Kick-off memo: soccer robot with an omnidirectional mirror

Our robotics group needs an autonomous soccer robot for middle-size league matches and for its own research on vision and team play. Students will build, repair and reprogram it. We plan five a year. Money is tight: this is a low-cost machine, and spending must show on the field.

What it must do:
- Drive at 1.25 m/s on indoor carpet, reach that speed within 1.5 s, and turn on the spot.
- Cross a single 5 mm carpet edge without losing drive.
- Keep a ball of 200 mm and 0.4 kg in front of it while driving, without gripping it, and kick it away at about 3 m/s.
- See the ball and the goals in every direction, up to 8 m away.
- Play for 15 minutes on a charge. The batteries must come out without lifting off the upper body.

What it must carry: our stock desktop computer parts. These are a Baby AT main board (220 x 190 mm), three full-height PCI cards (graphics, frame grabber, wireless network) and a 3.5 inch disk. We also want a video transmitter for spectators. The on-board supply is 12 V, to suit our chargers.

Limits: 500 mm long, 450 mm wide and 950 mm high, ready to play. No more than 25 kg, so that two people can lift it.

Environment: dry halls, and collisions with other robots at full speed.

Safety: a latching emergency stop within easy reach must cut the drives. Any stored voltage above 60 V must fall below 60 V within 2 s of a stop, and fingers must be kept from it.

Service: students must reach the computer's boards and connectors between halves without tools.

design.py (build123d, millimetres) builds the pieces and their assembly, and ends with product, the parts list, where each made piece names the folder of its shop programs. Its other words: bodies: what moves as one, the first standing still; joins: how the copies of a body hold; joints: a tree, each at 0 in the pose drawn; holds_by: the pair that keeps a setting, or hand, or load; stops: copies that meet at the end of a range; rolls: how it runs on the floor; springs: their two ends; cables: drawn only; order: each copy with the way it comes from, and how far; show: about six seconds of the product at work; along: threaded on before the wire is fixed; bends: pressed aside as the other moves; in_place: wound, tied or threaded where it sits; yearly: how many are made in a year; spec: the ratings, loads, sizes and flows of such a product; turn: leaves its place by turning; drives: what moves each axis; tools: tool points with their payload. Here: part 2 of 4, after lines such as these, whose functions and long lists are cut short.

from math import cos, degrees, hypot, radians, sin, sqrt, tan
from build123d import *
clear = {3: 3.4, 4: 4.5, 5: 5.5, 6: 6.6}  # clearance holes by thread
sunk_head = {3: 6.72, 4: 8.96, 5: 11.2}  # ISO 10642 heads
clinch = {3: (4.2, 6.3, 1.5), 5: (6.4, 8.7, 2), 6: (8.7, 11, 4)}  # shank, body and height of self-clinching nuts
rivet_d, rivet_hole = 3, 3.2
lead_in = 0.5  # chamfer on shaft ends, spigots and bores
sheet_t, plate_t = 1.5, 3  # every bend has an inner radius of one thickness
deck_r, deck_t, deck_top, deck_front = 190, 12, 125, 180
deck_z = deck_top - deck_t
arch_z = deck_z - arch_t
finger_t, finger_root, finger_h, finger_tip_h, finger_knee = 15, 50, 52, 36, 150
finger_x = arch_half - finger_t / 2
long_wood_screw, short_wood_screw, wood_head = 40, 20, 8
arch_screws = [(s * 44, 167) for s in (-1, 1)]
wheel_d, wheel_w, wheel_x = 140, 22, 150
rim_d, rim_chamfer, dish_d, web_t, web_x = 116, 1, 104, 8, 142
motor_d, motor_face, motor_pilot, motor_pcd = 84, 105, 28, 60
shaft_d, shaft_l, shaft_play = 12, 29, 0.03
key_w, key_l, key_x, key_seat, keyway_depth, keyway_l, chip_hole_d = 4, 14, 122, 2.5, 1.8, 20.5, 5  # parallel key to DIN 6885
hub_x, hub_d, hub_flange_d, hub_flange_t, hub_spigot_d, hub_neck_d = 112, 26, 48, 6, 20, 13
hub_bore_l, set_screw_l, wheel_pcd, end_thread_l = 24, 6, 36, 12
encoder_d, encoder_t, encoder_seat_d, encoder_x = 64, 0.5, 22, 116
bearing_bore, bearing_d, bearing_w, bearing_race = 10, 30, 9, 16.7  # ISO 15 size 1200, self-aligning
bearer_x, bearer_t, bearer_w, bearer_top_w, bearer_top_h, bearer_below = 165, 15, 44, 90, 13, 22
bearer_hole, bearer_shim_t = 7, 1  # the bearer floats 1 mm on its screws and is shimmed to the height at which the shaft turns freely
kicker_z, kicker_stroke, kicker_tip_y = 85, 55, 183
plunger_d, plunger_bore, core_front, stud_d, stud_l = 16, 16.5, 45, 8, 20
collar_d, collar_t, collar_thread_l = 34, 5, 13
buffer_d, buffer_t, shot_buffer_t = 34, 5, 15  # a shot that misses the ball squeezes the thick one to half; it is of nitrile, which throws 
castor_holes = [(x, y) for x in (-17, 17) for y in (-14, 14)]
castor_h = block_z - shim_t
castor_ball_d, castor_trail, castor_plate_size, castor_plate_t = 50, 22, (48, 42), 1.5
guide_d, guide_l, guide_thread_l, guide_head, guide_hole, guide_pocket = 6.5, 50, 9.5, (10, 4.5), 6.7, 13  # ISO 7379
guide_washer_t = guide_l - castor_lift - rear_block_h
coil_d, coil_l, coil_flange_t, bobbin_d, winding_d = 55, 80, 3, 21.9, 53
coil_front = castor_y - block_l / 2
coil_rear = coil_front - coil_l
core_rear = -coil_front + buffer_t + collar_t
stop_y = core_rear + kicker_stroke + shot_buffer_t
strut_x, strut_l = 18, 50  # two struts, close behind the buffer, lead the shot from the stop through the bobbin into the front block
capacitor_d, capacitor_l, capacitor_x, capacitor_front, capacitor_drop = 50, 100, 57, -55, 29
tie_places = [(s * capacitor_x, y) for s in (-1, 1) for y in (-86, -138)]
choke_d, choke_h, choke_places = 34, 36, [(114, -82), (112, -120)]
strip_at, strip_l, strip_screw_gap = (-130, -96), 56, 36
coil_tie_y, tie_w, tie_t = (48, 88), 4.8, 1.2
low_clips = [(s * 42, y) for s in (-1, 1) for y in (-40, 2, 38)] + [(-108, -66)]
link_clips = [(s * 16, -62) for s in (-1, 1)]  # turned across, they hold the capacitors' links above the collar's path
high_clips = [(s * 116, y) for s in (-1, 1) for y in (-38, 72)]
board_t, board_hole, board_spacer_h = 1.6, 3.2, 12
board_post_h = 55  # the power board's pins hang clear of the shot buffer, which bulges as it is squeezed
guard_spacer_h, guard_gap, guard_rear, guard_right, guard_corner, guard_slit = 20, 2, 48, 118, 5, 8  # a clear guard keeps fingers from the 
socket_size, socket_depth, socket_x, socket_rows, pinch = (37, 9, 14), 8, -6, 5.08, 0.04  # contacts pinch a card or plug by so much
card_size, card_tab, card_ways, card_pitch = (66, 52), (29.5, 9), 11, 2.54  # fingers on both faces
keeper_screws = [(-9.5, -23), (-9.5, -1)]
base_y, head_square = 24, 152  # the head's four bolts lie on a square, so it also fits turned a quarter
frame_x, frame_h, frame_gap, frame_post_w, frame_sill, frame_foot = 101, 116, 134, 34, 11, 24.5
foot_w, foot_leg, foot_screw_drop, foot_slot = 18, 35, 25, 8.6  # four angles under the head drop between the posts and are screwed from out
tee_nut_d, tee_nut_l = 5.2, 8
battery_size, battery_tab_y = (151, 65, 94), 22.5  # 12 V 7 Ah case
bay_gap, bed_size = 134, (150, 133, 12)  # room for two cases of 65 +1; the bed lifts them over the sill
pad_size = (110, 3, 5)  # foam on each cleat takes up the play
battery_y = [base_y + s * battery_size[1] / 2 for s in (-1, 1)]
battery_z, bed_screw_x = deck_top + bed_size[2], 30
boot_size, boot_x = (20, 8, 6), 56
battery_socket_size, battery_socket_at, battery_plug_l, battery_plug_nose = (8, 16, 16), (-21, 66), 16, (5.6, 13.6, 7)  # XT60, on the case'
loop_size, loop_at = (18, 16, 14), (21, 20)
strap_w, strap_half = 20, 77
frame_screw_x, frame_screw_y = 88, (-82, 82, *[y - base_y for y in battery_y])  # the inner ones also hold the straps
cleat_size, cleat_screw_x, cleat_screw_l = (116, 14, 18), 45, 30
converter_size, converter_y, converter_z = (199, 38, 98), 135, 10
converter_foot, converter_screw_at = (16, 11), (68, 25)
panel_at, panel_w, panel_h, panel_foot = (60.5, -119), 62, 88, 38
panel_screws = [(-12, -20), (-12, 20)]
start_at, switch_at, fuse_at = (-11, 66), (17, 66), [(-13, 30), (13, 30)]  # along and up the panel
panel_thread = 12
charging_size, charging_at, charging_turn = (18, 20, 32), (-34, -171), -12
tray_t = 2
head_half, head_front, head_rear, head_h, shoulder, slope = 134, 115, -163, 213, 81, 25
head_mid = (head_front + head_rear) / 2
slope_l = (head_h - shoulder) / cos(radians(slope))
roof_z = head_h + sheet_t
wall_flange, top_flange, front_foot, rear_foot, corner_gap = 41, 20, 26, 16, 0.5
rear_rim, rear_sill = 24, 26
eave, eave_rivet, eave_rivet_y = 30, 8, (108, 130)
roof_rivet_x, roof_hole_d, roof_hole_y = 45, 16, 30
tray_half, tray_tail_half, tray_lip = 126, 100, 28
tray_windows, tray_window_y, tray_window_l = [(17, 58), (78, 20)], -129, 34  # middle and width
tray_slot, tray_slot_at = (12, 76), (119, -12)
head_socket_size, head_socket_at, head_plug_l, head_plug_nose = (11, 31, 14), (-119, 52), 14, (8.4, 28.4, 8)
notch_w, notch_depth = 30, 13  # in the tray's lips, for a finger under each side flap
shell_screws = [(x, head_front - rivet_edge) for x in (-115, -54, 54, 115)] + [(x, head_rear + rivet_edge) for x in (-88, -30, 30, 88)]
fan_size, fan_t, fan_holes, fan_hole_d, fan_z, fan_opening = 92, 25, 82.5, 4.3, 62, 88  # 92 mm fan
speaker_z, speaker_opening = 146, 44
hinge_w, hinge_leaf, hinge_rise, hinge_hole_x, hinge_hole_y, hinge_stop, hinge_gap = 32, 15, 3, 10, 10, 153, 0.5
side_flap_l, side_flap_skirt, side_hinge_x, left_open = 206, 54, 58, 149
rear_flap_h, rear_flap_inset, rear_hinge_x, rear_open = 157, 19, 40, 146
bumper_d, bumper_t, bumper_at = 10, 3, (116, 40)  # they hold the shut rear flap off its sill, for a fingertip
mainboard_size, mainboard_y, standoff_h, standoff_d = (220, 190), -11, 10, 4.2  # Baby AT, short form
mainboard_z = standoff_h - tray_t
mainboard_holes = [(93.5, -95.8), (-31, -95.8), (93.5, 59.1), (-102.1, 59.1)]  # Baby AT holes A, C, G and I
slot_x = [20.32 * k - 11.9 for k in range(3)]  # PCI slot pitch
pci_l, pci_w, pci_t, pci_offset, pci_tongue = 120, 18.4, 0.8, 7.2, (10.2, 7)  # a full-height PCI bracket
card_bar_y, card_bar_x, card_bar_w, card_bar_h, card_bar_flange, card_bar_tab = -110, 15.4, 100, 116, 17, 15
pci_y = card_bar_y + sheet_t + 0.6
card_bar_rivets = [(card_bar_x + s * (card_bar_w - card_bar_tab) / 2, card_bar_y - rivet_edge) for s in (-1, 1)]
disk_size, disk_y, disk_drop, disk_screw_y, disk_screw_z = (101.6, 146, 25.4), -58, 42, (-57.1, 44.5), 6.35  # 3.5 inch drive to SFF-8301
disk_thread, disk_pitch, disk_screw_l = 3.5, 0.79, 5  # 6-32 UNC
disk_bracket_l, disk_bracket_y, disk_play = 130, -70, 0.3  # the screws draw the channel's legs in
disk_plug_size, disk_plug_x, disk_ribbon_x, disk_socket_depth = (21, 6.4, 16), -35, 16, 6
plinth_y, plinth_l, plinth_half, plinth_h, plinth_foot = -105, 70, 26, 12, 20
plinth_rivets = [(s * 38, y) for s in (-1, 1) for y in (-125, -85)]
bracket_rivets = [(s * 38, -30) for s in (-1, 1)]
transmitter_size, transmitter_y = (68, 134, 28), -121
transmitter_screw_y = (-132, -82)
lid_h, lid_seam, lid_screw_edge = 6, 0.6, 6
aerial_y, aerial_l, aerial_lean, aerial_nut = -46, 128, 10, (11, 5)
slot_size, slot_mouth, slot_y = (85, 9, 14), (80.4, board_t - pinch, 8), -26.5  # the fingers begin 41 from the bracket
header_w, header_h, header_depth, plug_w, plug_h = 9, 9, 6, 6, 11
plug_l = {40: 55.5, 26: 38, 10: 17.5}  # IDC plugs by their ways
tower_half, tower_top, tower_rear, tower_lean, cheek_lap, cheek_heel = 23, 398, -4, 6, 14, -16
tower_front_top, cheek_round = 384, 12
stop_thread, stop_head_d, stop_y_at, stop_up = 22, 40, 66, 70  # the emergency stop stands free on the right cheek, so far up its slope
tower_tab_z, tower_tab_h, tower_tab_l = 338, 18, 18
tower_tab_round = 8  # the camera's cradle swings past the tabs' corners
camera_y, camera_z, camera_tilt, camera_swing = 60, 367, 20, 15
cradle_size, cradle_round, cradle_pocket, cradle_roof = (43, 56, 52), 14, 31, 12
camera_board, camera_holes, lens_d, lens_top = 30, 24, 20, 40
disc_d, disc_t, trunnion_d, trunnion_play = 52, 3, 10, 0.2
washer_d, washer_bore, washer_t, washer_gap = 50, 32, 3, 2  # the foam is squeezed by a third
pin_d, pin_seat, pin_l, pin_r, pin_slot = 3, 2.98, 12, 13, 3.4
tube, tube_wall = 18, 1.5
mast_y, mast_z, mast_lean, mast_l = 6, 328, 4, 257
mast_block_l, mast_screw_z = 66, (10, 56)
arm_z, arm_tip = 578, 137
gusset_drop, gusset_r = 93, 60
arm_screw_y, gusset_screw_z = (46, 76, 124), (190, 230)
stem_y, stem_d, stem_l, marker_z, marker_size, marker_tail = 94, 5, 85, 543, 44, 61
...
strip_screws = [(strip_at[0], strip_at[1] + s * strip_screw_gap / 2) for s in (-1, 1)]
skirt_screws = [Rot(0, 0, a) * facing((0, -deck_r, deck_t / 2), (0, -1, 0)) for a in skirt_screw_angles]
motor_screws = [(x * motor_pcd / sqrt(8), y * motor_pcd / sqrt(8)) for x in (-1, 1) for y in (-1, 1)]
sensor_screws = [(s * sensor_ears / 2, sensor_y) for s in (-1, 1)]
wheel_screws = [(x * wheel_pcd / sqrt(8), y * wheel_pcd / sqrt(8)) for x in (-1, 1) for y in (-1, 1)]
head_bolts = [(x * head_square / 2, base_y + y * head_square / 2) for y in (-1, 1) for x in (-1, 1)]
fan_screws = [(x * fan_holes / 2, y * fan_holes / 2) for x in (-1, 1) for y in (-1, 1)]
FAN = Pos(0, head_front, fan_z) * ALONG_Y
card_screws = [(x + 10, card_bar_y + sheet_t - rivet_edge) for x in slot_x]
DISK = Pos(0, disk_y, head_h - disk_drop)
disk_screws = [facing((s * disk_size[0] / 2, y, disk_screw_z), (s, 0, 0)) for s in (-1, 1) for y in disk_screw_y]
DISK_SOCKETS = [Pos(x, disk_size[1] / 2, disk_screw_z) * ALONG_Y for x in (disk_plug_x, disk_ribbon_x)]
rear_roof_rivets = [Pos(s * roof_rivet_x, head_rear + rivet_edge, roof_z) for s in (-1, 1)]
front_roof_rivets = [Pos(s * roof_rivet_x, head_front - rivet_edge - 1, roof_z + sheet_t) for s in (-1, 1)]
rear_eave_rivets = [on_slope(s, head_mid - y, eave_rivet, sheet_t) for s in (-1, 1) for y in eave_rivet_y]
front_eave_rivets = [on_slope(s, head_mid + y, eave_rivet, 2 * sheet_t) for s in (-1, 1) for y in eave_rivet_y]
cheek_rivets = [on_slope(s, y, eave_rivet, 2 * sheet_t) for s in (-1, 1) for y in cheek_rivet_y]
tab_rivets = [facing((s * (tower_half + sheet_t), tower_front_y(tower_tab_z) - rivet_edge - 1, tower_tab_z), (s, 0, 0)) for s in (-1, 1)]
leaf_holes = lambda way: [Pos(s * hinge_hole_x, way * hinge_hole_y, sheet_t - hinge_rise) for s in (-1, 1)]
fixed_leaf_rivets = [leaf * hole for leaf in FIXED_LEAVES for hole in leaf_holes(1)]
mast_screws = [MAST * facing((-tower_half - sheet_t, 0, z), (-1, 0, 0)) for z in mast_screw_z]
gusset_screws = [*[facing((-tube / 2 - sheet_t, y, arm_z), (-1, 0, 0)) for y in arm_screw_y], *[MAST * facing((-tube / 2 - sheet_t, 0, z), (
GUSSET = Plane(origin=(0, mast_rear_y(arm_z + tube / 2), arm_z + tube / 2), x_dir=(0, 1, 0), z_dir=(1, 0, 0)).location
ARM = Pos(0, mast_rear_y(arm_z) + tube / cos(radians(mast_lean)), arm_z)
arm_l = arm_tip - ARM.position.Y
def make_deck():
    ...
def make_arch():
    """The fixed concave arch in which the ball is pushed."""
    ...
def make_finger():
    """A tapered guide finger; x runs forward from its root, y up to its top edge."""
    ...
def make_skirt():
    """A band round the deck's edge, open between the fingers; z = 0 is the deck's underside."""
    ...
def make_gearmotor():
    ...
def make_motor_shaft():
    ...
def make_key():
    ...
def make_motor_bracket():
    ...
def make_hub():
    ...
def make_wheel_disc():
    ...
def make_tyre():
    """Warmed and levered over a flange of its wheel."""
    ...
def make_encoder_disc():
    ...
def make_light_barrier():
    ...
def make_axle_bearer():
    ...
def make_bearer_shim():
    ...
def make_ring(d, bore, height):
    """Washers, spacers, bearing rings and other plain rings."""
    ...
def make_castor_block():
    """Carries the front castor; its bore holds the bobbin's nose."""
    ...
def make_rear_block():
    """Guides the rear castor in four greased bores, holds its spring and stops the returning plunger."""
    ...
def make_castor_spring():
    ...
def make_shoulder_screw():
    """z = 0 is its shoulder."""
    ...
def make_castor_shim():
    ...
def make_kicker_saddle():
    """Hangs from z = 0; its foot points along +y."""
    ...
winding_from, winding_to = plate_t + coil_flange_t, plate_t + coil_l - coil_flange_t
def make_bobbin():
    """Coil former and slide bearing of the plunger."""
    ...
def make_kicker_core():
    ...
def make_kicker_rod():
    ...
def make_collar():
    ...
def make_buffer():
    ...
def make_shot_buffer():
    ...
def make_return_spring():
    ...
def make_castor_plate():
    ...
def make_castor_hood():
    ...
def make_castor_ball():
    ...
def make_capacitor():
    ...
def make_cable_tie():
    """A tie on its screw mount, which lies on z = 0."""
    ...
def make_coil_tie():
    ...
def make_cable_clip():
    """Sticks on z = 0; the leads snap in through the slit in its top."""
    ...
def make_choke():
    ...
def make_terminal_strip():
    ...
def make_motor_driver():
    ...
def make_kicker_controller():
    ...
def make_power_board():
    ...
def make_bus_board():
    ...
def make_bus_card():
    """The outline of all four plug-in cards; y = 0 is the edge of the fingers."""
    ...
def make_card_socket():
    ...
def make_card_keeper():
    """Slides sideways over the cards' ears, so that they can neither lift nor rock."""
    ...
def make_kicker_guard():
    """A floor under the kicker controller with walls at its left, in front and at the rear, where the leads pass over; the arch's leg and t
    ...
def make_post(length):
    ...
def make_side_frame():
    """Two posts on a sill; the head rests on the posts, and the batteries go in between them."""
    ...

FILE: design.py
def make_head_foot():
    """Hangs from z = 0, with its outer face at its post; the slot sets it to the post."""
    back = setback(90, plate_t)
    with BuildPart() as foot:
        with BuildSketch() as top:
            with Locations((frame_x - back, 0)):
                Rectangle(foot_leg - back, foot_w, align=(Align.MAX, Align.CENTER))
            fillet(top.vertices().group_by(Axis.X)[0], 2)
            with Locations((head_square / 2, 0)):
                SlotOverall(foot_slot, clear[6], mode=Mode.SUBTRACT)
        extrude(amount=-plate_t)
        flange((frame_x - back, -foot_w / 2, 0), (frame_x - back, foot_w / 2, 0), (0, 0, -1), foot_leg, 90, plate_t)
        pierce([FOOT_SCREW], clinch[5][0])
    return foot.part


def make_battery():
    with BuildPart() as battery:
        Box(*battery_size, align=CENTRED)
        fillet(battery.edges().filter_by(Axis.Z), 3)
        for y in (-battery_tab_y, battery_tab_y):  # 4.8 mm tabs
            brick((62, 63), (y - 2.4, y + 2.4), (battery_size[2], battery_size[2] + 4))
            brick((54, 63), (y - 2.4, y + 2.4), (battery_size[2] + 4, battery_size[2] + 4.8))
    return battery.part


def make_tab_boot():
    """An insulated receptacle, pushed on along its tab; z = 0 is the battery's lid."""
    with BuildPart() as boot:
        with Locations((boot_x, 0)):
            Box(*boot_size, align=CENTRED)
        chamfer(boot.edges().group_by(Axis.Z)[-1], 0.5)
        brick((53.5, 62), (-2.4, 2.4), (4 + pinch, 4.8), Mode.SUBTRACT)
        brick((62, boot_x + boot_size[0]), (-2.4, 2.4), (0, 4.8), Mode.SUBTRACT)
    return boot.part


def make_pull_loop():
    reach, w, h = loop_size
    with BuildPart() as loop:
        with BuildSketch(Plane.XZ.offset(-w / 2)):
            with Locations((reach / 2, 0)):
                SlotOverall(reach, h)
                SlotOverall(reach - 2, h - 2, mode=Mode.SUBTRACT)
            Rectangle(1, 2 * h, align=(Align.MIN, Align.CENTER))
        extrude(amount=w)
    return loop.part


def make_nosed_plug(size, length, nose):
    """A plug whose nose goes into its socket; z = 0 is the socket's face."""
    with BuildPart() as plug:
        Box(*size[:2], length, align=CENTRED)
        chamfer(plug.edges().filter_by(Axis.Z)[0], 1.5)
        Box(nose[0] + pinch, nose[1], nose[2], align=HANGING)
    return plug.part


def make_battery_bed():
    with BuildPart() as bed:
        with BuildSketch():
            RectangleRounded(*bed_size[:2], 3)
        extrude(amount=bed_size[2])
        with Locations(*[(s * bed_screw_x, 0, bed_size[2]) for s in (-1, 1)]):
            CounterSinkHole(clear[3] / 2, 3, counter_sink_angle=90)
    return bed.part


def make_battery_cleat():
    with BuildPart() as cleat:
        with BuildSketch():
            RectangleRounded(*cleat_size[:2], 2)
        extrude(amount=cleat_size[2])
        with Locations(*[(s * cleat_screw_x, 0, cleat_size[2]) for s in (-1, 1)]):
            CounterSinkHole(clear[3] / 2, 3, counter_sink_angle=90)
    return cleat.part


def make_cleat_pad():
    """Sticks on y = 0."""
    with BuildPart() as pad:
        Box(*pad_size, align=(Align.CENTER, Align.MAX, Align.MAX))
    return pad.part


def make_battery_strap():
    """Webbing with an eyelet at each end; it opens at the lap on its right side. The front battery then slides out to the right, and the rear one follows it."""
    with BuildPart() as strap:
        hat(strap_half, bed_size[2] + battery_size[2] - plate_t + sheet_t, 19, strap_w)
        brick((strap_half, strap_half + 2 * sheet_t), (-strap_w / 2, strap_w / 2), (20, 70))
        pierce([Pos(s * frame_screw_x, 0) for s in (-1, 1)], clear[4])
    return strap.part


def make_converter():
    """Stands on two sledges; vents in front and at both ends, a row of screw terminals below."""
    (w, d, h), (sledge, toe) = converter_size, converter_foot
    with BuildPart() as converter:
        with Locations((0, 0, converter_z)):
            Box(w, d, h, align=CENTRED)
        with Locations((0, 0, converter_z + 0.62 * h)):
            with Locations(*[(16 * i, d / 2, 11 * k) for i in range(-5, 6) for k in range(-2, 3)]):
                Box(10, 4, 4, mode=Mode.SUBTRACT)
            with Locations(*[(s * w / 2, 3, 11 * k) for s in (-1, 1) for k in range(-2, 3)]):
                Box(4, 16, 4, mode=Mode.SUBTRACT)
        brick((-60, 20), (d / 2, d / 2 + 9), (converter_z + 8, converter_z + 20))
        with Locations(*[(x, d / 2 + 4.5, converter_z + 20) for x in range(-55, 20, 10)]):
            Cylinder(3, 2, align=CENTRED)
        with Locations(*[(s * converter_screw_at[0], 0) for s in (-1, 1)]):
            Box(sledge, d, converter_z, align=CENTRED)
            Box(sledge, d + 2 * toe, sheet_t, align=CENTRED)
        pierce(converter_screws, 4)
    return converter.part


def make_switch_panel():
    back = setback(90, plate_t)
    with BuildPart() as panel:
        with BuildSketch(Plane.YZ) as face:
            with Locations((0, back)):
                Rectangle(panel_w, panel_h - back, align=(Align.CENTER, Align.MIN))
            fillet(face.vertices().group_by(Axis.Y)[-1], 4)
            with Locations(start_at, switch_at, *fuse_at):
                Circle(panel_thread / 2 + 0.15, mode=Mode.SUBTRACT)
        extrude(amount=plate_t)
        flange((plate_t, -panel_w / 2, back), (plate_t, panel_w / 2, back), (-1, 0, 0), panel_foot, 90, plate_t)
        pierce([Pos(*p) for p in panel_screws], 4)
    return panel.part


def make_stop_switch():
    with BuildPart() as switch:
        turned([(0, -38), (20, -38), (20, -12), (stop_thread, -12), (stop_thread, 0), (29, 0), (29, 6), (0, 6)])
    return switch.part


def make_stop_button():
    with BuildPart() as button:
        turned([(0, 6), (18, 6), (18, 14), (stop_head_d, 14), (stop_head_d, 24), (0, 24)])
        fillet(button.edges().filter_by(GeomType.CIRCLE).sort_by(Axis.Z)[-1], 7)
    return button.part


def make_start_button():
    with BuildPart() as button:
        turned([(0, -22), (10, -22), (10, -12), (panel_thread, -12), (panel_thread, 0), (15, 0), (15, 3), (9, 3), (9, 6), (0, 6)])
    return button.part


def make_main_switch():
    with BuildPart() as switch:
        Box(24, 15, 22, align=HANGING)
        rod(panel_thread, 0, 10)
        rod(4, 10, 24)
    return switch.part


def make_fuse_holder():
    with BuildPart() as holder:
        turned([(0, -32), (10, -32), (10, -12), (panel_thread, -12), (panel_thread, 0), (15, 0), (15, 3), (12, 3), (12, 10), (0, 10)])
    return holder.part


def make_plug(size, ways, spacing, socket, rows=2):
    """A plug with rows of sockets in its top face; a chamfer on one corner keys it."""
    with BuildPart() as plug:
        Box(*size, align=CENTRED)
        chamfer(plug.edges().filter_by(Axis.Z)[0], 1.5)
        with Locations((0, 0, size[2])):
            with GridLocations(spacing, spacing, ways // rows, rows):
                Box(socket, socket, 0.7 * size[2], align=HANGING, mode=Mode.SUBTRACT)
    return plug.part


# ================================================================ head
def gable_frame(y, inward, foot):
    """The plate and six flanges that the front panel and the rear frame have in common."""
    corners = [Vector(x, y, z) for x, z in gable(setback())][::inward]
    extrude(Face(Wire.make_polygon(corners)), sheet_t, dir=(0, inward, 0))
    for a, b in zip(corners, corners[1:] + corners[:1]):
        way = (b - a).normalized()
        length = wall_flange if abs(way.Z) > 0.1 else top_flange if a.Z > shoulder else foot
        flange(b - way * corner_gap, a + way * corner_gap, (0, inward, 0), length)
    pierce([Pos(*p) for p in shell_screws], clinch[3][0], 2)


def make_front_panel():
    with BuildPart() as panel:
        gable_frame(head_front, -1, front_foot)
        pierce([Pos(*p) for p in head_bolts[2:]], clinch[6][0], 2)
        pierce([FAN], fan_opening)
        pierce([FAN * Pos(*p) for p in fan_screws], clear[5])
        pierce([Pos(0, head_front, speaker_z) * ALONG_Y], speaker_opening)
        pierce(front_roof_rivets + front_eave_rivets, rivet_hole)
    return panel.part


def make_rear_frame():
    side, knee = gable(rear_rim)[4]
    top = head_h - eave + 1
    with BuildPart() as frame:
        gable_frame(head_rear, 1, rear_foot)
        with BuildSketch(Plane.XZ.offset(-head_rear)) as opening:
            half = side - (top - knee) * tan(radians(slope))
            Polygon((side, rear_sill), (side, knee), (half, top), (-half, top), (-side, knee), (-side, rear_sill), align=None)
            fillet(opening.vertices(), 3)
        extrude(amount=-sheet_t, mode=Mode.SUBTRACT)
        pierce(rear_roof_rivets + rear_eave_rivets + fixed_leaf_rivets[8:], rivet_hole)
    return frame.part


def make_roof():
    fold = 90 - slope
    edge = half_at(roof_z, 1) - setback(fold)
    tail = head_rear - sheet_t + setback()
    with BuildPart() as roof:
        brick((-edge, edge), (tail, head_front), (head_h, roof_z))
        length = eave + sheet_t * tan(radians(fold / 2))
        flange((edge, tail + corner_gap, roof_z), (edge, head_front, roof_z), (0, 0, -1), length, fold)
        flange((-edge, head_front, roof_z), (-edge, tail + corner_gap, roof_z), (0, 0, -1), length, fold)
        flange((corner_gap - edge, tail, roof_z), (edge - corner_gap, tail, roof_z), (0, 0, -1), eave + sheet_t)
        pierce([Pos(0, roof_hole_y, roof_z)], roof_hole_d)
        pierce(rear_roof_rivets + front_roof_rivets + rear_eave_rivets + front_eave_rivets + cheek_rivets + fixed_leaf_rivets, rivet_hole)
        pierce([Pos(*p, roof_z) for p in plinth_rivets + bracket_rivets], rivet_hole)
    return roof.part


def make_tray():
    """The head's floor; z = 0 is its upper face. The fan's air leaves by the slots."""
    edge, front, rear = head_half - setback(90, tray_t), head_front - wall_flange - 2, head_rear + wall_flange + 2
    right = [(tray_tail_half, head_rear), (tray_tail_half, rear), (edge, rear), (edge, front), (tray_half, front), (tray_half, head_front)]
    with BuildPart() as tray:
        with BuildSketch():
            Polygon(*right, *[(-x, y) for x, y in right[::-1]], align=None)
            for x, w in tray_windows:
                with Locations((x, tray_window_y)):
                    RectangleRounded(w, tray_window_l, 3, mode=Mode.SUBTRACT)
            with Locations(*[(s * tray_slot_at[0], tray_slot_at[1]) for s in (-1, 1)]):
                SlotOverall(*tray_slot[::-1], rotation=90, mode=Mode.SUBTRACT)
            with Locations(head_socket_at):
                Rectangle(head_socket_size[0] + 0.4, head_socket_size[1] + 0.4, mode=Mode.SUBTRACT)
            with Locations(*[(x + pci_offset, pci_y + pci_t / 2) for x in slot_x]):
                Rectangle(pci_tongue[0] + 1, 2.4, mode=Mode.SUBTRACT)
        extrude(amount=-tray_t)
        flange((edge, front, -tray_t), (edge, rear, -tray_t), (0, 0, 1), tray_lip, 90, tray_t)
        flange((-edge, rear, -tray_t), (-edge, front, -tray_t), (0, 0, 1), tray_lip, 90, tray_t)
        with BuildSketch(Plane.YZ):
            with Locations((head_mid, tray_lip - tray_t)):
                RectangleRounded(notch_w, 2 * notch_depth, 6)
        extrude(amount=head_half, both=True, mode=Mode.SUBTRACT)
        for places, d in ((head_bolts[:2], clinch[6][0]), (head_bolts[2:], clear[6]), (shell_screws, clear[3]), (mainboard_holes, standoff_d), (card_bar_rivets, rivet_hole)):
            pierce([Pos(*p) for p in places], d)
    return tray.part


def make_head_socket():
    """Snaps into the tray from below; its mouth points down."""
    w, l, h = head_socket_size
    with BuildPart() as socket:
        add(make_header(head_socket_size, head_plug_nose))
        for s in (-1, 1):
            brick((-w / 2, w / 2), (s * l / 2, s * (l / 2 + 2)), (h - 1, h))
            brick((-2, 2), (s * l / 2, s * (l / 2 + 0.7)), (h - tray_t - 4, h - tray_t - 1))
    return socket.part


def make_flap_bumper():
    with BuildPart() as bumper:
        rod(bumper_d, -bumper_t, 0)
    return bumper.part


def make_side_flap():
    """About its hinge axis x; it hangs along -y and folds in at the shoulder."""
    knee = eave + hinge_gap - slope_l - sheet_t * tan(radians(slope / 2)) + setback(slope)
    with BuildPart() as flap:
        brick((-side_flap_l / 2, side_flap_l / 2), (knee, -hinge_gap), (-hinge_rise - sheet_t, -hinge_rise))
        flange((-side_flap_l / 2, knee, -hinge_rise), (side_flap_l / 2, knee, -hinge_rise), (0, 0, -1), side_flap_skirt, slope)
        pierce([Pos(s * side_hinge_x, 0) * hole for s in (-1, 1) for hole in leaf_holes(-1)], rivet_hole)
    return flap.part


def make_rear_flap():
    side, knee = gable(rear_flap_inset)[4]
    half = side - (hinge_z - knee) * tan(radians(slope))
    with BuildPart() as flap:
        with BuildSketch(Plane.XY.offset(-hinge_rise)) as outline:
            Polygon((half, -hinge_gap), (-half, -hinge_gap), (-side, knee - hinge_z), (-side, -rear_flap_h), (side, -rear_flap_h), (side, knee - hinge_z), align=None)
            fillet(outline.vertices(), 2)
        extrude(amount=-sheet_t)
        pierce([Pos(s * rear_hinge_x, 0) * hole for s in (-1, 1) for hole in leaf_holes(-1)], rivet_hole)
    return flap.part


def make_moving_leaf():
    with BuildPart() as leaf:
        brick((-hinge_w / 2, hinge_w / 2), (-hinge_leaf, -3.2), (-hinge_rise, sheet_t - hinge_rise))
        brick((-7.9, 7.9), (-3.2, -1), (-hinge_rise, sheet_t - hinge_rise))
        rod(5.6, -7.9, 7.9, place=ALONG_X)
        rod(3.05, -8, 8, Mode.SUBTRACT, ALONG_X)
        pierce(leaf_holes(-1), rivet_hole)
    return leaf.part


def make_fixed_leaf():
    """With a lug at each end on which the moving leaf stops."""
    toe = Vector(0, -5, sheet_t - hinge_rise).rotate(Axis.X, -hinge_stop)
    heel = Vector(0, 0, sheet_t - hinge_rise).rotate(Axis.X, -hinge_stop)
    with BuildPart() as leaf:
        brick((-hinge_w / 2, hinge_w / 2), (3.2, hinge_leaf), (-hinge_rise, sheet_t - hinge_rise))
        for x in (-hinge_w / 2, 8):
            rod(5.6, x, x + hinge_w / 2 - 8, place=ALONG_X)
            with BuildSketch(Plane.YZ.offset(x)):
                Polygon((1, -hinge_rise), (toe.Y, -hinge_rise), (toe.Y, toe.Z), (heel.Y, heel.Z), align=None)
            extrude(amount=hinge_w / 2 - 8)
        rod(3, -8, 8, place=ALONG_X)
        pierce(leaf_holes(1), rivet_hole)
    return leaf.part


def make_fan():
    with BuildPart() as fan:
        with BuildSketch():
            RectangleRounded(fan_size, fan_size, 5)
            Circle(fan_opening / 2, mode=Mode.SUBTRACT)
            with Locations(*fan_screws):
                Circle(fan_hole_d / 2, mode=Mode.SUBTRACT)
        extrude(amount=-fan_t)
        rod(34, -fan_t, -2)
        with Locations((0, 0, -fan_t)):
            Box(fan_size - 2, 3, 2, align=CENTRED)
            Box(3, fan_size - 2, 2, align=CENTRED)
        with Locations(*[Rot(0, 0, 360 * k / 7) * Pos(28, 0, -12) * Rot(35, 0, 0) for k in range(7)]):
            Box(26, 20, 1.2)
    return fan.part


def make_fan_guard():
    with BuildPart() as guard:
        with BuildSketch():
            for r in range(48, 0, -8):
                Circle(r)
                Circle(r - 1.6, mode=Mode.SUBTRACT)
            for angle in (45, -45):
                Rectangle(fan_holes * sqrt(2), 1.6, rotation=angle)
            with Locations(*fan_screws):
                Circle(4.5)
                Circle(clear[5] / 2, mode=Mode.SUBTRACT)
        extrude(amount=1.6)
    return guard.part


def make_speaker():
    with BuildPart() as speaker:
        turned([(0, -5), (14, -5), (speaker_opening, 0), (52, 0), (52, -3), (26, -10), (26, -17), (0, -17)])
    return speaker.part


def make_mainboard():
    w, l = mainboard_size
    with BuildPart() as board:
        with Locations((0, mainboard_y)):
            Box(w, l, board_t, align=CENTRED)
        with Locations(*[(x, y, board_t) for x, y in ((60, 40), (-36, -74), (84, -30))]):
            Box(22, 22, 3, align=CENTRED)
        with Locations(*[(-66 + 11 * k, 76, board_t) for k in range(5)]):
            Cylinder(4, 14, align=CENTRED)
        pierce([Pos(*p) for p in mainboard_holes], clear[3])
    return board.part


def make_memory():
    """A memory module in its socket."""
    with BuildPart() as memory:
        Box(8, 110, 9, align=CENTRED)
        Box(3, 102, 19, align=CENTRED)
    return memory.part


def make_header(size, mouth):
    """A shrouded header or card slot, long along x."""
    with BuildPart() as header:
        Box(*size, align=CENTRED)
        with Locations((0, 0, size[2])):
            Box(*mouth, align=HANGING, mode=Mode.SUBTRACT)
    return header.part


def make_idc_header(ways):
    return make_header((plug_l[ways] + 3, header_w, header_h), (plug_l[ways], plug_w - pinch, header_depth))


def make_idc_plug(ways):
    return make_plug((plug_l[ways], plug_w, plug_h), ways, card_pitch, 1)


def make_processor_cooler():
    with BuildPart() as cooler:
        Box(44, 50, 26, align=CENTRED)
        with Locations(*[(6 * k, 0, 26) for k in range(-3, 4)]):
            Box(3, 50, 18, align=HANGING, mode=Mode.SUBTRACT)
    return cooler.part


def make_expansion_card():
    """A PCI card with its bracket, in the plane x = 0 of its slot."""
    floor, top, inner = mainboard_z + board_t, card_bar_h, pci_y + pci_t
    blade, tongue = ((pci_offset - w / 2, pci_offset + w / 2) for w in (pci_w, pci_tongue[0]))
    with BuildPart() as card:
        brick((-board_t / 2, board_t / 2), (slot_y - 40, slot_y + 40), (floor + 6, floor + 15))
        brick((-board_t / 2, board_t / 2), (inner, 16), (floor + 15, top - 4))
        for y, z in ((-60, 70), (-15, 60), (-20, 90)):
            brick((0, 3), (y - 12, y + 12), (z - 9, z + 9))
        brick(blade, (pci_y, inner), (top - pci_l + pci_tongue[1], top + pci_t))
        brick(tongue, (pci_y, inner), (top - pci_l, top))
        brick(blade, (card_bar_y - 12, inner), (top, top + pci_t))
        brick((1, 11), (inner, inner + 11), (50, 82))
        pierce([Pos(card_screws[0][0] - slot_x[0], card_screws[0][1], top)], clear[3])
    return card.part


def make_card_bar():
    """Shelf and feet point to the rear, so that the brackets' tongues reach their slots in the tray."""
    back, left, right, face = setback(), card_bar_x - card_bar_w / 2, card_bar_x + card_bar_w / 2, card_bar_y + sheet_t
    with BuildPart() as bar:
        with BuildSketch(Plane.XZ.offset(-card_bar_y)):
            with Locations((card_bar_x, card_bar_h / 2)):
                Rectangle(card_bar_w, card_bar_h - 2 * back)
            with Locations(*[(x + pci_offset, card_bar_h / 2 + 2) for x in slot_x]):
                RectangleRounded(13, 86, 2, mode=Mode.SUBTRACT)
        extrude(amount=-sheet_t)
        for x in (left, right - card_bar_tab):
            flange((x + card_bar_tab, face, back), (x, face, back), (0, -1, 0), card_bar_flange)
        flange((left, face, card_bar_h - back), (right, face, card_bar_h - back), (0, -1, 0), card_bar_flange)
        pierce([Pos(*p) for p in card_bar_rivets], rivet_hole)
        pierce([Pos(*p, card_bar_h) for p in card_screws], clinch[3][0])
    return bar.part


def make_disk():
    with BuildPart() as disk:
        Box(*disk_size, align=CENTRED)
        pierce(disk_screws, disk_thread)
        for place, (l, w) in zip(DISK_SOCKETS, (disk_plug_size[:2], (plug_l[40], plug_w))):
            with Locations(place):
                Box(l, w - pinch, disk_socket_depth, align=HANGING, mode=Mode.SUBTRACT)
    return disk.part


def make_disk_bracket():
    edge, front, rear = disk_size[0] / 2 + disk_play + sheet_t - setback(), disk_bracket_y + disk_bracket_l / 2, disk_bracket_y - disk_bracket_l / 2
    with BuildPart() as bracket:
        brick((-edge, edge), (rear, front), (head_h - sheet_t, head_h))
        flange((edge, rear, head_h), (edge, front, head_h), (0, 0, -1), disk_drop)
        flange((-edge, front, head_h), (-edge, rear, head_h), (0, 0, -1), disk_drop)
        pierce([Pos(*p, head_h) for p in plinth_rivets + bracket_rivets], rivet_hole)
        pierce([DISK * screw for screw in disk_screws], 4)
    return bracket.part


def make_plinth():
    with BuildPart() as plinth:
        hat(plinth_half, plinth_h, plinth_foot, plinth_l)
        pierce([Pos(x, y - plinth_y) for x, y in plinth_rivets], rivet_hole)
        pierce([Pos(0, y - plinth_y, plinth_h) for y in transmitter_screw_y], clinch[3][0])
    return plinth.part


def make_transmitter():
    w, l, h = transmitter_size
    with BuildPart() as box:
        Box(w, l, h, align=CENTRED)
        fillet(box.edges().filter_by(Axis.Y), 2)
        with BuildSketch(Plane.XY.offset(h - lid_h)):  # the lid's seam
            Rectangle(w, l)
            Rectangle(w - 2 * lid_seam, l - 2 * lid_seam, mode=Mode.SUBTRACT)
        extrude(amount=lid_seam, mode=Mode.SUBTRACT)
        for x, y in ((-1, -1), (1, -1), (-1, 1)):  # the lid's screws
            rod(4, h, h + 1, place=Pos(x * (w / 2 - lid_screw_edge), y * (l / 2 - lid_screw_edge)))
        rod(28, h, h + 3, place=Pos(14, l / 2 - 17))  # tuning dial
        brick((-7, 7), (l / 2, aerial_y - transmitter_y + 6), (h - 12, h))
        pierce([Pos(0, y - transmitter_y) for y in transmitter_screw_y], clear[3], 2 * h)
        rod(6, h - 8, h, Mode.SUBTRACT, Pos(0, aerial_y - transmitter_y))
    return box.part


def make_aerial():
    """Telescopic, pushed in, on a threaded swivel foot."""
    lean = Pos(0, 0, 6) * Rot(-aerial_lean, 0, 0)
    with BuildPart() as aerial:
        rod(6, -6, aerial_nut[1])
        rod(9, aerial_nut[1], 9)
        rod(5, 0, aerial_l - 18, place=lean)
        rod(7, aerial_l - 18, aerial_l - 8, place=lean)
    return aerial.part


def make_aerial_nut():
    with BuildPart() as nut:
        with BuildSketch():
            RegularPolygon(aerial_nut[0] / 2, 6, major_radius=False)
            Circle(3, mode=Mode.SUBTRACT)
        extrude(amount=aerial_nut[1])
    return nut.part


def make_grommet():
    with BuildPart() as grommet:
        turned([(10, -2 - sheet_t), (20, -2 - sheet_t), (20, -sheet_t), (roof_hole_d, -sheet_t), (roof_hole_d, 0), (20, 0), (20, 2), (10, 2)])
    return grommet.part


# ================================================================ tower, mast and mirror
def make_left_cheek():
    outer = tower_half + sheet_t
    knee = shoulder + (half_at(shoulder, 2) - outer) / tan(radians(slope)) + setback(slope) - sheet_t * tan(radians(slope / 2))
    pin_reach = camera_swing - degrees((pin_slot - pin_d) / 2 / pin_r)
    with BuildPart() as cheek:
        with BuildSketch(Plane.YZ.offset(-outer)) as upper:
            Polygon((tower_rear, knee), (tower_front_y(knee), knee), (tower_front_y(tower_top), tower_top), (tower_rear, tower_top), align=None)
            fillet(upper.vertices().group_by(Axis.Y)[-1].sort_by(Axis.X)[-1], cheek_round)
            fillet(upper.vertices().group_by(Axis.Y)[-1].sort_by(Axis.X)[0], 4)
            with Locations((camera_y, camera_z)):
                Circle((trunnion_d + trunnion_play) / 2, mode=Mode.SUBTRACT)
            with BuildLine(mode=Mode.PRIVATE) as track:
                CenterArc((camera_y, camera_z), pin_r, -90 - camera_tilt - pin_reach, 2 * pin_reach)
            SlotArc(track.edge(), pin_slot, mode=Mode.SUBTRACT)
        extrude(amount=sheet_t)
        lower = bend((-tower_half, tower_rear, knee), (-tower_half, tower_front_y(knee), knee), (-1, 0, 0), slope)
        run = (lower.origin.Z - on_slope(-1, 0, cheek_lap, sheet_t).position.Z) / cos(radians(slope))
        width = tower_front_y(knee) - tower_rear
        with BuildSketch(lower):
            with BuildLine():
                Polyline((0, 0), (width, 0), (head_front - tower_rear, run), (cheek_heel - tower_rear, run))
                ThreePointArc((cheek_heel - tower_rear, run), (2, run / 2), (0, 0))
            make_face()
        extrude(amount=sheet_t, dir=lower.z_dir)
        pierce(front_eave_rivets + cheek_rivets + tab_rivets, rivet_hole)
        pierce(mast_screws, clear[4])
    return cheek.part


def make_right_cheek():
    with BuildPart() as cheek:
        add(mirror(make_left_cheek(), Plane.YZ, mode=Mode.PRIVATE))
        pierce([STOP], stop_thread + 0.3)
    return cheek.part


def make_tower_front():
    """Closes the tower between the cheeks; a foot on the roof and a tab to each cheek."""
    fold, stretch = 90 + tower_lean, 1 / cos(radians(tower_lean))
    face = Plane(origin=(0, tower_front_y(roof_z), roof_z), x_dir=(-1, 0, 0), z_dir=(0, cos(radians(tower_lean)), sin(radians(tower_lean))))
    knee_z = shoulder + (half_at(shoulder, 1) - tower_half) / tan(radians(slope))
    foot, neck, base = half_at(roof_z, 1) - 4, tower_half - setback(), setback(fold)
    knee, top, tab = ((z - roof_z) * stretch for z in (knee_z, tower_front_top, tower_tab_z))
    low, high, edge = tab - tower_tab_h / 2, tab + tower_tab_h / 2, tower_half - 0.3
    right = [(foot, base), (edge, knee - 2), (edge, low - 2), (neck - 1.5, low - 2), (neck - 1.5, low), (neck, low), (neck, high), (neck - 1.5, high), (neck - 1.5, high + 2), (edge, high + 2), (edge, top)]
    spot = lambda x, y: face.from_local_coords((x, y))
    with BuildPart() as front:
        with BuildSketch(face):
            Polygon(*right, *[(-x, y) for x, y in right[::-1]], align=None)
        extrude(amount=-sheet_t)
        flange(spot(-foot, base), spot(foot, base), -face.z_dir, 18, fold)
        flange(spot(neck, low), spot(neck, high), -face.z_dir, tower_tab_l, corner=tower_tab_round)
        flange(spot(-neck, high), spot(-neck, low), -face.z_dir, tower_tab_l, corner=tower_tab_round)
        pierce(front_roof_rivets + tab_rivets, rivet_hole)
    return front.part


cradle_top = cradle_size[2] / 2
camera_seat = cradle_top - cradle_roof
camera_screws = [(s * camera_holes / 2, s * camera_holes / 2) for s in (-1, 1)]


def make_camera_cradle():
    w, l, h = cradle_size
    with BuildPart() as cradle:
        Box(w, l, h)
        fillet(cradle.edges().filter_by(Axis.X), cradle_round)
        brick((-cradle_pocket / 2, cradle_pocket / 2), (-cradle_pocket / 2, cradle_pocket / 2), (-h, camera_seat), Mode.SUBTRACT)
        rod(lens_d + 0.6, 0, h, Mode.SUBTRACT)
        pierce([Pos(*p, camera_seat) for p in camera_screws], 1.7, 7)
        for s in (-1, 1):
            rod(5, s * w / 2, s * (w / 2 - 6), Mode.SUBTRACT, ALONG_X)
            rod(pin_d + 0.2, 0, s * w, Mode.SUBTRACT, Pos(0, 0, -pin_r) * ALONG_X)
    return cradle.part


def make_camera():
    """A board camera with its M12 lens; z = 0 is the face that bears in the cradle."""
    with BuildPart() as camera:
        Box(camera_board, camera_board, board_t, align=HANGING)
        brick((-9, 9), (-9, 9), (-8, -board_t))
        top = lens_top - camera_seat
        turned([(0, 0), (14, 0), (14, cradle_roof - 2), (lens_d, cradle_roof - 2), (lens_d, top), (14, top), (10, top - 3), (0, top - 2)], {(lens_d, top): 1})
        pierce([Pos(*p) for p in camera_screws], 2.4)
    return camera.part


trunnion_l = tower_half + sheet_t + washer_gap - cradle_size[0] / 2


def make_pivot_disc():
    """Trunnion and handwheel of the camera; z = 0 bears on the cradle."""
    top = trunnion_l + disc_t
    with BuildPart() as disc:
        turned([(0, 0), (trunnion_d, 0), (trunnion_d, trunnion_l), (disc_d, trunnion_l), (disc_d, top), (0, top)], {(trunnion_d, 0): lead_in, (disc_d, top): lead_in})
        with Locations((0, 0, top)):
            CounterSinkHole(clear[4] / 2, sunk_head[4] / 2, counter_sink_angle=90)
        with Locations((pin_r, 0)):
            Hole(pin_seat / 2)
    return disc.part


def make_friction_washer():
    return make_ring(washer_d, washer_bore, washer_t)

def make_mast():
    with BuildPart() as mast:
        with BuildSketch():
            Rectangle(tube, tube)
            Rectangle(tube - 2 * tube_wall, tube - 2 * tube_wall, mode=Mode.SUBTRACT)
        extrude(amount=mast_l)
        pierce([Pos(0, 0, z) * ALONG_X for z in mast_screw_z], clear[4], tube)
        pierce([Pos(0, 0, z) * ALONG_X for z in gusset_screw_z], clear[3], tube)
    return mast.part


def make_mast_block():
    with BuildPart() as block:
        Box(tower_half - tube / 2, tube, mast_block_l, align=CENTRED)
        pierce([Pos(0, 0, z) * ALONG_X for z in mast_screw_z], clear[4], tube)
    return block.part


def make_tube_plug():
    with BuildPart() as plug:
        Box(tube, tube, 2, align=CENTRED)
        Box(tube - 2 * tube_wall, tube - 2 * tube_wall, 10, align=HANGING)
    return plug.part


def make_arm():
    """Along y, mitred to the leaning mast."""
    with BuildPart() as arm:
        with BuildSketch(Plane.XZ.offset(-arm_l)):
            Rectangle(tube, tube)
            Rectangle(tube - 2 * tube_wall, tube - 2 * tube_wall, mode=Mode.SUBTRACT)
        extrude(amount=arm_l + tube)
        split(bisect_by=Plane(origin=(0, 0, 0), z_dir=(0, cos(radians(mast_lean)), -sin(radians(mast_lean)))))
        pierce([Pos(0, y - ARM.position.Y) * ALONG_X for y in arm_screw_y], clear[3], tube)
        pierce([Pos(0, stem_y - ARM.position.Y)], clear[5], tube)
    return arm.part


def make_gusset():
    """Joins mast and arm; its origin is their top rear corner."""
    lean, wide, reach = tan(radians(mast_lean)), tube / cos(radians(mast_lean)), arm_tip - GUSSET.position.Y
    with BuildPart() as gusset:
        with BuildSketch() as outline:
            Polygon((0, 0), (-gusset_drop * lean, -gusset_drop), (wide - gusset_drop * lean, -gusset_drop), (wide - tube * lean, -tube), (reach, -tube), (reach, 0), align=None)
            fillet(outline.vertices().sort_by_distance((wide, -tube, 0))[0], gusset_r)
        extrude(amount=sheet_t)
        pierce([GUSSET.inverse() * screw for screw in gusset_screws], clear[3], tube)
    return gusset.part


def make_marker_plate():
    with BuildPart() as plate:
        with BuildSketch():
            RectangleRounded(marker_size, marker_size, 2)
            RectangleRounded(tube - 0.4, marker_tail, 2, align=(Align.CENTER, Align.MAX))  # lies between the gussets, against turning
            Circle(clear[5] / 2, mode=Mode.SUBTRACT)
        extrude(amount=sheet_t)
    return plate.part


def make_stem():
    with BuildPart() as stem:
        rod(stem_d, -stem_l, 0)
    return stem.part


def make_stem_ball():
    with BuildPart() as ball:
        Sphere(ball_d / 2)
        rod(stem_d, -3, ball_d, Mode.SUBTRACT)
    return ball.part


socket_screws = [(0, s * socket_screw_y) for s in (-1, 1)]


def make_mirror_shell():
    """About the centre of its ball socket, which lies behind the middle of the dish."""
    r, seat = mirror_d / 2, shell_lip + glass_seat
    crown_r = (r * r + (shell_crown - shell_rim) ** 2) / 2 / (shell_crown - shell_rim)
    on_crown = lambda edge: abs((edge @ 0.5 - Vector(0, mirror_ahead, shell_crown - crown_r)).length - crown_r) < 0.01
    with BuildPart() as shell:
        with BuildSketch(Plane.YZ) as section:
            with BuildLine():
                axis = lambda x, z: (mirror_ahead + x, z)
                RadiusArc(axis(0, shell_crown), axis(r, shell_rim), crown_r)
                Polyline(axis(r, shell_rim), axis(r, shell_lip), axis(glass_d / 2 + 0.3, shell_lip), axis(glass_d / 2 + 0.3, seat), axis(glass_d / 2 - 4, seat), axis(glass_d / 2 - 4, shell_rim))
                RadiusArc(axis(glass_d / 2 - 4, shell_rim), axis(0, shell_crown - shell_wall), -200)
                Line(axis(0, shell_crown - shell_wall), axis(0, shell_crown))
            make_face()
            fillet(section.vertices().sort_by_distance((*axis(r, shell_rim), 0))[0], 4)
        revolve(axis=Axis((0, mirror_ahead, 0), (0, 0, 1)))
        with BuildSketch(Plane.XY.offset(-cap_gap)):
            SlotOverall(2 * socket_screw_y + 12, socket_w, rotation=90)
        extrude(amount=shell_crown - 6 + cap_gap)
        fillet(shell.edges(Select.NEW).filter_by(on_crown), socket_blend)
        Sphere(ball_d / 2, mode=Mode.SUBTRACT)
        pierce([Pos(*p, -cap_gap) for p in socket_screws], 4, 7)
    return shell.part


def make_socket_cap():
    """Stands clear of the shell, so that its two screws squeeze the ball."""
    with BuildPart() as cap:
        with BuildSketch(Plane.XY.offset(cap_gap)):
            SlotOverall(2 * socket_screw_y + 12, socket_w, rotation=90)
            Circle(cap_hole / 2, mode=Mode.SUBTRACT)
            with Locations(*socket_screws):
                Circle(clear[3] / 2, mode=Mode.SUBTRACT)
        extrude(amount=cap_t)
        fillet(cap.faces().sort_by(Axis.Z)[-1].outer_wire().edges(), cap_round)
        Sphere(ball_d / 2, mode=Mode.SUBTRACT)
    return cap.part


def make_mirror_glass():
    """Convex toward -z, with a ground flat rim at z = 0."""
    r, flat = glass_d / 2, glass_d / 2 - 4
    sag = glass_r - sqrt(glass_r ** 2 - r * r)
    with BuildPart() as glass:
        with BuildSketch(Plane.XZ):
            with BuildLine():
                RadiusArc((0, -sag - glass_t), (r, -glass_t), -glass_r)
                Polyline((r, -glass_t), (r, 0), (flat, 0))
                RadiusArc((flat, 0), (0, -sag), glass_r - 10)
                Line((0, -sag), (0, -sag - glass_t))
            make_face()
        revolve(axis=Axis.Z)
    return glass.part


# ================================================================ standard parts
heads = {"ISO7045": {3: (5.6, 2.4), 4: (8, 3.1)}, "ISO7380": {4: (7.6, 2.2), 5: (9.5, 2.75), 6: (10.5, 3.3)}, "ISO4762": {3: (5.5, 3), 4: (7, 4)},
         "TAPPING": {2.2: (4.2, 1.8), 2.9: (5.5, 2.4), 3.5: (6.6, 2.9), 4.8: (9.1, 4)}, "UNC": {disk_thread: (6.8, 2.4)}}
nuts = {3: (5.5, 2.4), 4: (7, 3.2), 5: (8, 4.7), 6: (10, 4), 12: (15, 3), 22: (27, 4)}  # across flats, height
large_washer_t = 1.2  # ISO 7093 M5
nylon_collar = {3: 1.6, 4: 1.8, 5: 1.5}  # ISO 10511


def make_screw(kind, d, length):
    """Its head bears on z = 0; a countersunk head ends there."""
    with BuildPart() as screw:
        rod(d, -length, 0)
        top = 0
        if kind in heads:
            head, top = heads[kind][d]
            rod(head, 0, top)
            fillet(screw.edges().sort_by(Axis.Z)[-1], 0.4 if kind == "ISO4762" else 0.6 * top)
        elif kind == "ISO4017":
            with BuildSketch():
                RegularPolygon(nuts[d][0] / 2, 6, major_radius=False)
            extrude(amount=nuts[d][1])
        elif kind != "ISO4026":
            head = sunk_head[d] if kind == "ISO10642" else 2 * d
            Cone(d / 2, head / 2, (head - d) / 2, align=HANGING)
        if kind != "ISO4017":
            with BuildSketch(Plane.XY.offset(top)):
                if kind in ("ISO7045", "TAPPING", "WOOD", "UNC"):
                    Rectangle(0.8 * d, 0.22 * d)
                    Rectangle(0.22 * d, 0.8 * d)
                else:
                    RegularPolygon(0.3 * d, 6, major_radius=False)
            extrude(amount=-0.4 * d, mode=Mode.SUBTRACT)
    return screw.part


def make_nut(d):
    with BuildPart() as nut:
        with BuildSketch():
            RegularPolygon(nuts[d][0] / 2, 6, major_radius=False)
            Circle(d / 2, mode=Mode.SUBTRACT)
        extrude(amount=nuts[d][1])
    return nut.part


def make_lock_nut(d):
    with BuildPart() as nut:
        add(make_nut(d))
        with BuildSketch(Plane.XY.offset(nuts[d][1])):
            Circle(0.46 * nuts[d][0])
            Circle(d / 2, mode=Mode.SUBTRACT)
        extrude(amount=nylon_collar[d])
    return nut.part


def make_clinch_nut(d):
    shank, body, height = clinch[d]
    with BuildPart() as nut:
        turned([(d, -0.9), (shank, -0.9), (shank, 0), (body, 0), (body, height), (d, height)])
    return nut.part


def make_insert(d, length):
    with BuildPart() as insert:
        turned([(d, -length), (d + 1, -length), (d + 1, 0), (d, 0)])
    return insert.part


def make_tee_nut():
    with BuildPart() as nut:
        turned([(4, -1), (14, -1), (14, 0), (tee_nut_d, 0), (tee_nut_d, tee_nut_l), (4, tee_nut_l)])
    return nut.part


def make_rivet(grip):
    with BuildPart() as rivet:
        rod(rivet_d, -grip, 0)
        rod(5.2, 0, 1.8)
        rod(5.2, -grip - 1.8, -grip)
        ends = rivet.edges().filter_by(GeomType.CIRCLE).sort_by(Axis.Z)
        fillet([ends[0], ends[-1]], 1.7)
    return rivet.part


def make_pin(d, length):
    with BuildPart() as pin:
        rod(d, 0, length)
        chamfer(pin.edges().filter_by(GeomType.CIRCLE), 0.3)
    return pin.part


if __name__ == "__main__":
    deck_screw, button_screw, pan_screw = make_screw("ISO10642", 5, 20), make_screw("ISO7380", 5, 10), make_screw("ISO7045", 3, 6)
    board_screw, long_wood, bus_card = make_screw("TAPPING", 2.9, 22), make_screw("WOOD", 4, long_wood_screw), make_bus_card()
    rivet2, rivet3, nut5, clinch3, panel_nut = make_rivet(2 * sheet_t), make_rivet(3 * sheet_t), make_nut(5), make_clinch_nut(3), make_nut(panel_thread)
    finger, gearmotor, motor_shaft, motor_bracket, hub, wheel_disc, tyre = make_finger(), make_gearmotor(), make_motor_shaft(), make_motor_bracket(), make_hub(), make_wheel_disc(), make_tyre()
    encoder_disc, light_barrier, axle_bearer, kicker_saddle = make_encoder_disc(), make_light_barrier(), make_axle_bearer(), make_kicker_saddle()
    side_frame, side_flap, fixed_leaf, moving_leaf, gusset, pivot_disc = make_side_frame(), make_side_flap(), make_fixed_leaf(), make_moving_leaf(), make_gusset(), make_pivot_disc()
    out = lambda x: [axle * Pos(0, 0, x) for axle in AXLES]
    on_kicker = lambda y: Pos(0, y, kicker_z) * ALONG_Y
    on_panel = lambda at, x: PANEL * Pos(x, *at) * ALONG_X
    on_stem = lambda z: HEAD * Pos(0, stem_y, z)
    copies = lambda shape, places: [place * shape for place in places]
    in_head = lambda shape, places: [HEAD * place * shape for place in places]
    plug, plugged = make_idc_plug(26), lambda header, height=plug_h: header * Pos(0, 0, header_h - header_depth + height) * FLIP
    in_disk = lambda k, height: DISK * DISK_SOCKETS[k] * Pos(0, 0, height - disk_socket_depth) * FLIP
    short_tapping, clinch5 = make_screw("TAPPING", 3.5, 13), make_clinch_nut(5)
    large_washer = make_ring(15, 5.3, large_washer_t)
    floor, transmitter_z = mainboard_z + board_t, roof_z + plinth_h
    disc_top = cradle_size[0] / 2 + trunnion_l + disc_t
    assembly = Compound(children=[
        Pos(0, 0, deck_z) * make_deck(),  # Deck-1
        Pos(0, 0, arch_z) * make_arch(),  # Arch-1
        *copies(finger, [Plane.YZ.location * Pos(finger_root, arch_z, s * finger_x - finger_t / 2) for s in (-1, 1)]),  # Finger
        Pos(0, 0, deck_z) * make_skirt(),  # Skirt-1
        *copies(long_wood, [Pos(x, y, deck_top if hypot(x, y) < deck_r else deck_z) for x, y in finger_screws]),  # Finger screw
        *copies(make_screw("WOOD", 4, short_wood_screw), [Pos(*p, deck_top) for p in arch_screws]),  # Arch screw
        *copies(make_screw("TAPPING", 3.5, 16), [Pos(0, 0, deck_z) * place * Pos(0, 0, sheet_t) for place in skirt_screws]),  # Skirt screw
        *copies(deck_screw, [Pos(*p, deck_top) for p in deck_screws]),  # Deck screw
        *copies(clinch5, bracket_nuts + saddle_nuts),  # Bracket nut
        *copies(motor_bracket, out(motor_face)),  # Motor bracket
        *copies(gearmotor, out(motor_face)),  # Gearmotor
        *copies(motor_shaft, out(motor_face)),  # Motor shaft
        *copies(button_screw, [place * Pos(*p) for place in out(motor_face + plate_t) for p in motor_screws]),  # Motor screw
        *copies(make_key(), [place * Pos(shaft_d / 2 - key_seat, 0) * ALONG_X for place in out(key_x)]),  # Key
        *copies(hub, out(hub_x)),  # Hub
        *copies(make_screw("ISO4026", 5, set_screw_l), [place * ALONG_X * Pos(0, 0, shaft_d / 2 - key_seat + key_w + set_screw_l) for place in out(key_x)]),  # Set screw
        *copies(encoder_disc, out(encoder_x - encoder_t)),  # Encoder disc
        *copies(light_barrier, out(motor_face + plate_t)),  # Light barrier
        *copies(pan_screw, [place * Pos(*p, 2.5) for place in out(motor_face + plate_t) for p in sensor_screws]),  # Sensor screw
        *copies(wheel_disc, out(wheel_x - wheel_w / 2)),  # Wheel disc
        *copies(tyre, out(wheel_x - wheel_w / 2)),  # Tyre
        *copies(make_screw("ISO4762", 4, 14), [place * Pos(*p) for place in out(web_x + web_t) for p in wheel_screws]),  # Wheel screw
        *copies(axle_bearer, out(bearer_x)),  # Axle bearer
        *copies(make_bearer_shim(), [side * Pos(bearer_x + bearer_t / 2, 0, deck_z - bearer_shim_t) for side in SIDES]),  # Bearer shim
        *copies(large_washer, [Pos(*p, deck_top) for p in bearer_screws]),  # Bearer washer
        *copies(make_screw("ISO7380", 5, 25), [Pos(*p, deck_top + large_washer_t) for p in bearer_screws]),  # Bearer screw
        *copies(make_ring(bearing_d, bearing_race + 0.1, bearing_w), out(bearer_x)),  # Bearing outer ring
        *copies(make_ring(bearing_race, bearing_bore, bearing_w), out(bearer_x)),  # Bearing inner ring
        *copies(large_washer, out(bearer_x + bearing_w)),  # End washer
        *copies(button_screw, out(bearer_x + bearing_w + large_washer_t)),  # End screw
        BLOCKS[0] * make_castor_block(),  # Castor block-1
        BLOCKS[1] * make_rear_block(),  # Rear block-1
        CASTORS[1] * make_castor_spring(),  # Castor spring-1
        *copies(make_ring(12, guide_hole, guide_washer_t), [Pos(*p, deck_z) for p in guide_places]),  # Castor washer
        CASTORS[0] * make_castor_shim(),  # Castor shim-1
        *copies(make_castor_plate(), CASTORS),  # Castor plate
        *copies(make_castor_hood(), CASTORS),  # Castor hood
        *copies(make_castor_ball(), [castor * CASTOR_BALL * ALONG_X for castor in CASTORS]),  # Castor ball
        *copies(make_screw("ISO10642", 5, 70), [Pos(*p, deck_top) for p in block_screws]),  # Front castor screw
        *copies(make_shoulder_screw(), [Pos(*p, castor_h) for p in guide_places]),  # Rear castor screw
        *copies(make_lock_nut(5), [castor * Pos(*p, -castor_plate_t) * FLIP for castor in CASTORS for p in castor_holes]),  # Castor nut
        *copies(kicker_saddle, SADDLES),  # Kicker saddle
        *copies(make_post(strut_l), [Pos(s * strut_x, 0) * on_kicker(stop_y + plate_t) for s in (-1, 1)]),  # Strut
        *copies(make_screw("ISO10642", 3, 10), [saddle * hole for saddle in SADDLES for hole in strut_holes]),  # Strut screw
        on_kicker(coil_rear - plate_t) * make_bobbin(),  # Bobbin-1
        on_kicker(coil_rear + coil_flange_t) * make_ring(winding_d, bobbin_d, winding_to - winding_from),  # Kicker coil-1
        *copies(make_coil_tie(), [on_kicker(y) for y in coil_tie_y]),  # Coil tie
        on_kicker(core_rear) * make_kicker_core(),  # Kicker core-1
        on_kicker(core_front) * make_kicker_rod(),  # Kicker rod-1
        on_kicker(core_rear) * FLIP * make_collar(),  # Collar-1
        on_kicker(core_rear - collar_t) * FLIP * make_screw("ISO7380", 6, 16),  # Collar screw-1
        on_kicker(core_rear) * make_return_spring(),  # Return spring-1
        on_kicker(-coil_front) * make_buffer(),  # Buffer-1
        on_kicker(stop_y - shot_buffer_t) * make_shot_buffer(),  # Shot buffer-1
        *copies(make_capacitor(), [Pos(s * capacitor_x, capacitor_front, deck_z - capacitor_drop) * ALONG_Y for s in (-1, 1)]),  # Capacitor
        *copies(make_cable_tie(), [Pos(*p, deck_z) for p in tie_places]),  # Cable tie
        *copies(make_screw("WOOD", 3, 12), [Pos(*p, deck_z - 3.5) * FLIP for p in tie_places]),  # Tie screw
        *copies(make_cable_clip(), [*[Pos(*p, deck_z) * FLIP for p in low_clips], *[Pos(*p, deck_z) * Rot(0, 0, 90) * FLIP for p in link_clips], *[Pos(*p, deck_top) for p in high_clips]]),  # Cable clip
        *copies(make_choke(), [Pos(*p, deck_z) * FLIP for p in choke_places]),  # Choke
        Pos(*strip_at, deck_z) * FLIP * make_terminal_strip(),  # Terminal strip-1
        *copies(board_screw, [Pos(*p, deck_z - board_spacer_h - board_t) * FLIP for p in strip_screws]),  # Strip screw
        DRIVER * make_motor_driver(),  # Motor driver-1
        KICKER_BOARD * make_kicker_controller(),  # Kicker controller-1
        POWER_BOARD * make_power_board(),  # Power board-1
        BUS * make_bus_board(),  # Bus board-1
        *copies(make_ring(6, board_hole, board_spacer_h), [place * Pos(0, 0, -board_spacer_h) for place in spacer_places]),  # Board spacer
        *copies(board_screw, [place * Pos(0, 0, board_t) for place in spacer_places[:4] + spacer_places[8:]]),  # Board screw
        GUARD * make_kicker_guard(),  # Kicker guard-1
        *copies(make_ring(6, board_hole, guard_spacer_h), [place * Pos(0, 0, board_t) for place in spacer_places[4:8]]),  # Guard spacer
        *copies(make_screw("TAPPING", 2.9, 45), [place * Pos(0, 0, board_t + guard_spacer_h + sheet_t) for place in spacer_places[4:8]]),  # Guard screw
        *copies(make_post(board_post_h), [place * Pos(0, 0, -board_post_h) for place in post_places]),  # Board post
        *copies(make_screw("ISO10642", 3, 20), [Pos(*plan(place), deck_top) for place in post_places]),  # Post screw
        *copies(pan_screw, [place * Pos(0, 0, board_t) for place in post_places]),  # Power board screw
        *copies(make_card_socket(), SOCKETS),  # Card socket
        CARDS[0] * bus_card,  # Motor card-1
        CARDS[1] * bus_card,  # Encoder card-1
        CARDS[2] * bus_card,  # Connection card-1
        CARDS[3] * bus_card,  # Fault card-1
        KEEPER * make_card_keeper(),  # Card keeper-1
        *copies(short_tapping, [KEEPER * Pos(*p, sheet_t) for p in keeper_screws]),  # Keeper screw
        *copies(side_frame, FRAMES),  # Side frame
        *copies(make_tee_nut(), [Pos(*p, deck_z) for p in frame_screws]),  # Tee nut
        *copies(make_screw("ISO7045", 4, 16), [Pos(x, y, deck_top + plate_t + sheet_t * (y in battery_y)) for x, y in frame_screws]),  # Frame screw
        Pos(0, base_y, deck_top) * make_battery_bed(),  # Battery bed-1
        *copies(make_screw("WOOD", 3, 20), [Pos(*p, battery_z) for p in bed_screws]),  # Bed screw
        *copies(make_battery(), BATTERIES),  # Battery
        *copies(make_tab_boot(), [battery * Pos(0, s * battery_tab_y, battery_size[2]) for battery in BATTERIES for s in (-1, 1)]),  # Tab boot
        *copies(make_header(battery_socket_size, battery_plug_nose), BATTERY_SOCKETS),  # Battery socket
        *copies(make_nosed_plug(battery_socket_size, battery_plug_l, battery_plug_nose), [place * Pos(0, 0, battery_socket_size[2]) for place in BATTERY_SOCKETS]),  # Battery plug
        *copies(make_pull_loop(), [battery * Pos(battery_size[0] / 2, *loop_at) for battery in BATTERIES]),  # Pull loop
        *copies(make_battery_cleat(), CLEATS),  # Battery cleat
        *copies(make_cleat_pad(), [cleat * Pos(0, -cleat_size[1] / 2, cleat_size[2]) for cleat in CLEATS]),  # Cleat pad
        *copies(make_screw("WOOD", 3, cleat_screw_l), [Pos(*p, deck_top + cleat_size[2]) for p in cleat_screws]),  # Cleat screw
        *copies(make_battery_strap(), [Pos(0, y, deck_top + plate_t) for y in battery_y]),  # Battery strap
        CONVERTER * make_converter(),  # Converter-1
        *copies(short_tapping, [CONVERTER * place for place in converter_screws]),  # Converter screw
        PANEL * make_switch_panel(),  # Switch panel-1
        *copies(short_tapping, [PANEL * Pos(*p, plate_t) for p in panel_screws]),  # Panel screw
        on_panel(start_at, plate_t) * make_start_button(),  # Start button-1
        on_panel(switch_at, 0) * make_main_switch(),  # Main switch-1
        *copies(make_fuse_holder(), [on_panel(at, plate_t) for at in fuse_at]),  # Fuse holder
        *copies(panel_nut, [on_panel(switch_at, plate_t), *[on_panel(at, 0) * FLIP for at in (*fuse_at, start_at)]]),  # Panel nut
        Pos(*charging_at, deck_top + charging_size[0] / 2) * Rot(0, 0, charging_turn) * ALONG_X * make_plug(charging_size, 4, 7, 5),  # Charging plug-1
        HEAD * make_tray(),  # Tray-1
        HEAD * HEAD_SOCKET * make_head_socket(),  # Head socket-1
        HEAD * HEAD_SOCKET * Pos(0, 0, head_socket_size[2]) * make_nosed_plug(head_socket_size, head_plug_l, head_plug_nose),  # Head plug-1
        *in_head(make_clinch_nut(6), [Pos(x, y, sheet_t * (y > base_y)) for x, y in head_bolts]),  # Head nut
        *in_head(make_screw("ISO4017", 6, 10), [Pos(*p, -tray_t - plate_t) * FLIP for p in head_bolts]),  # Head bolt
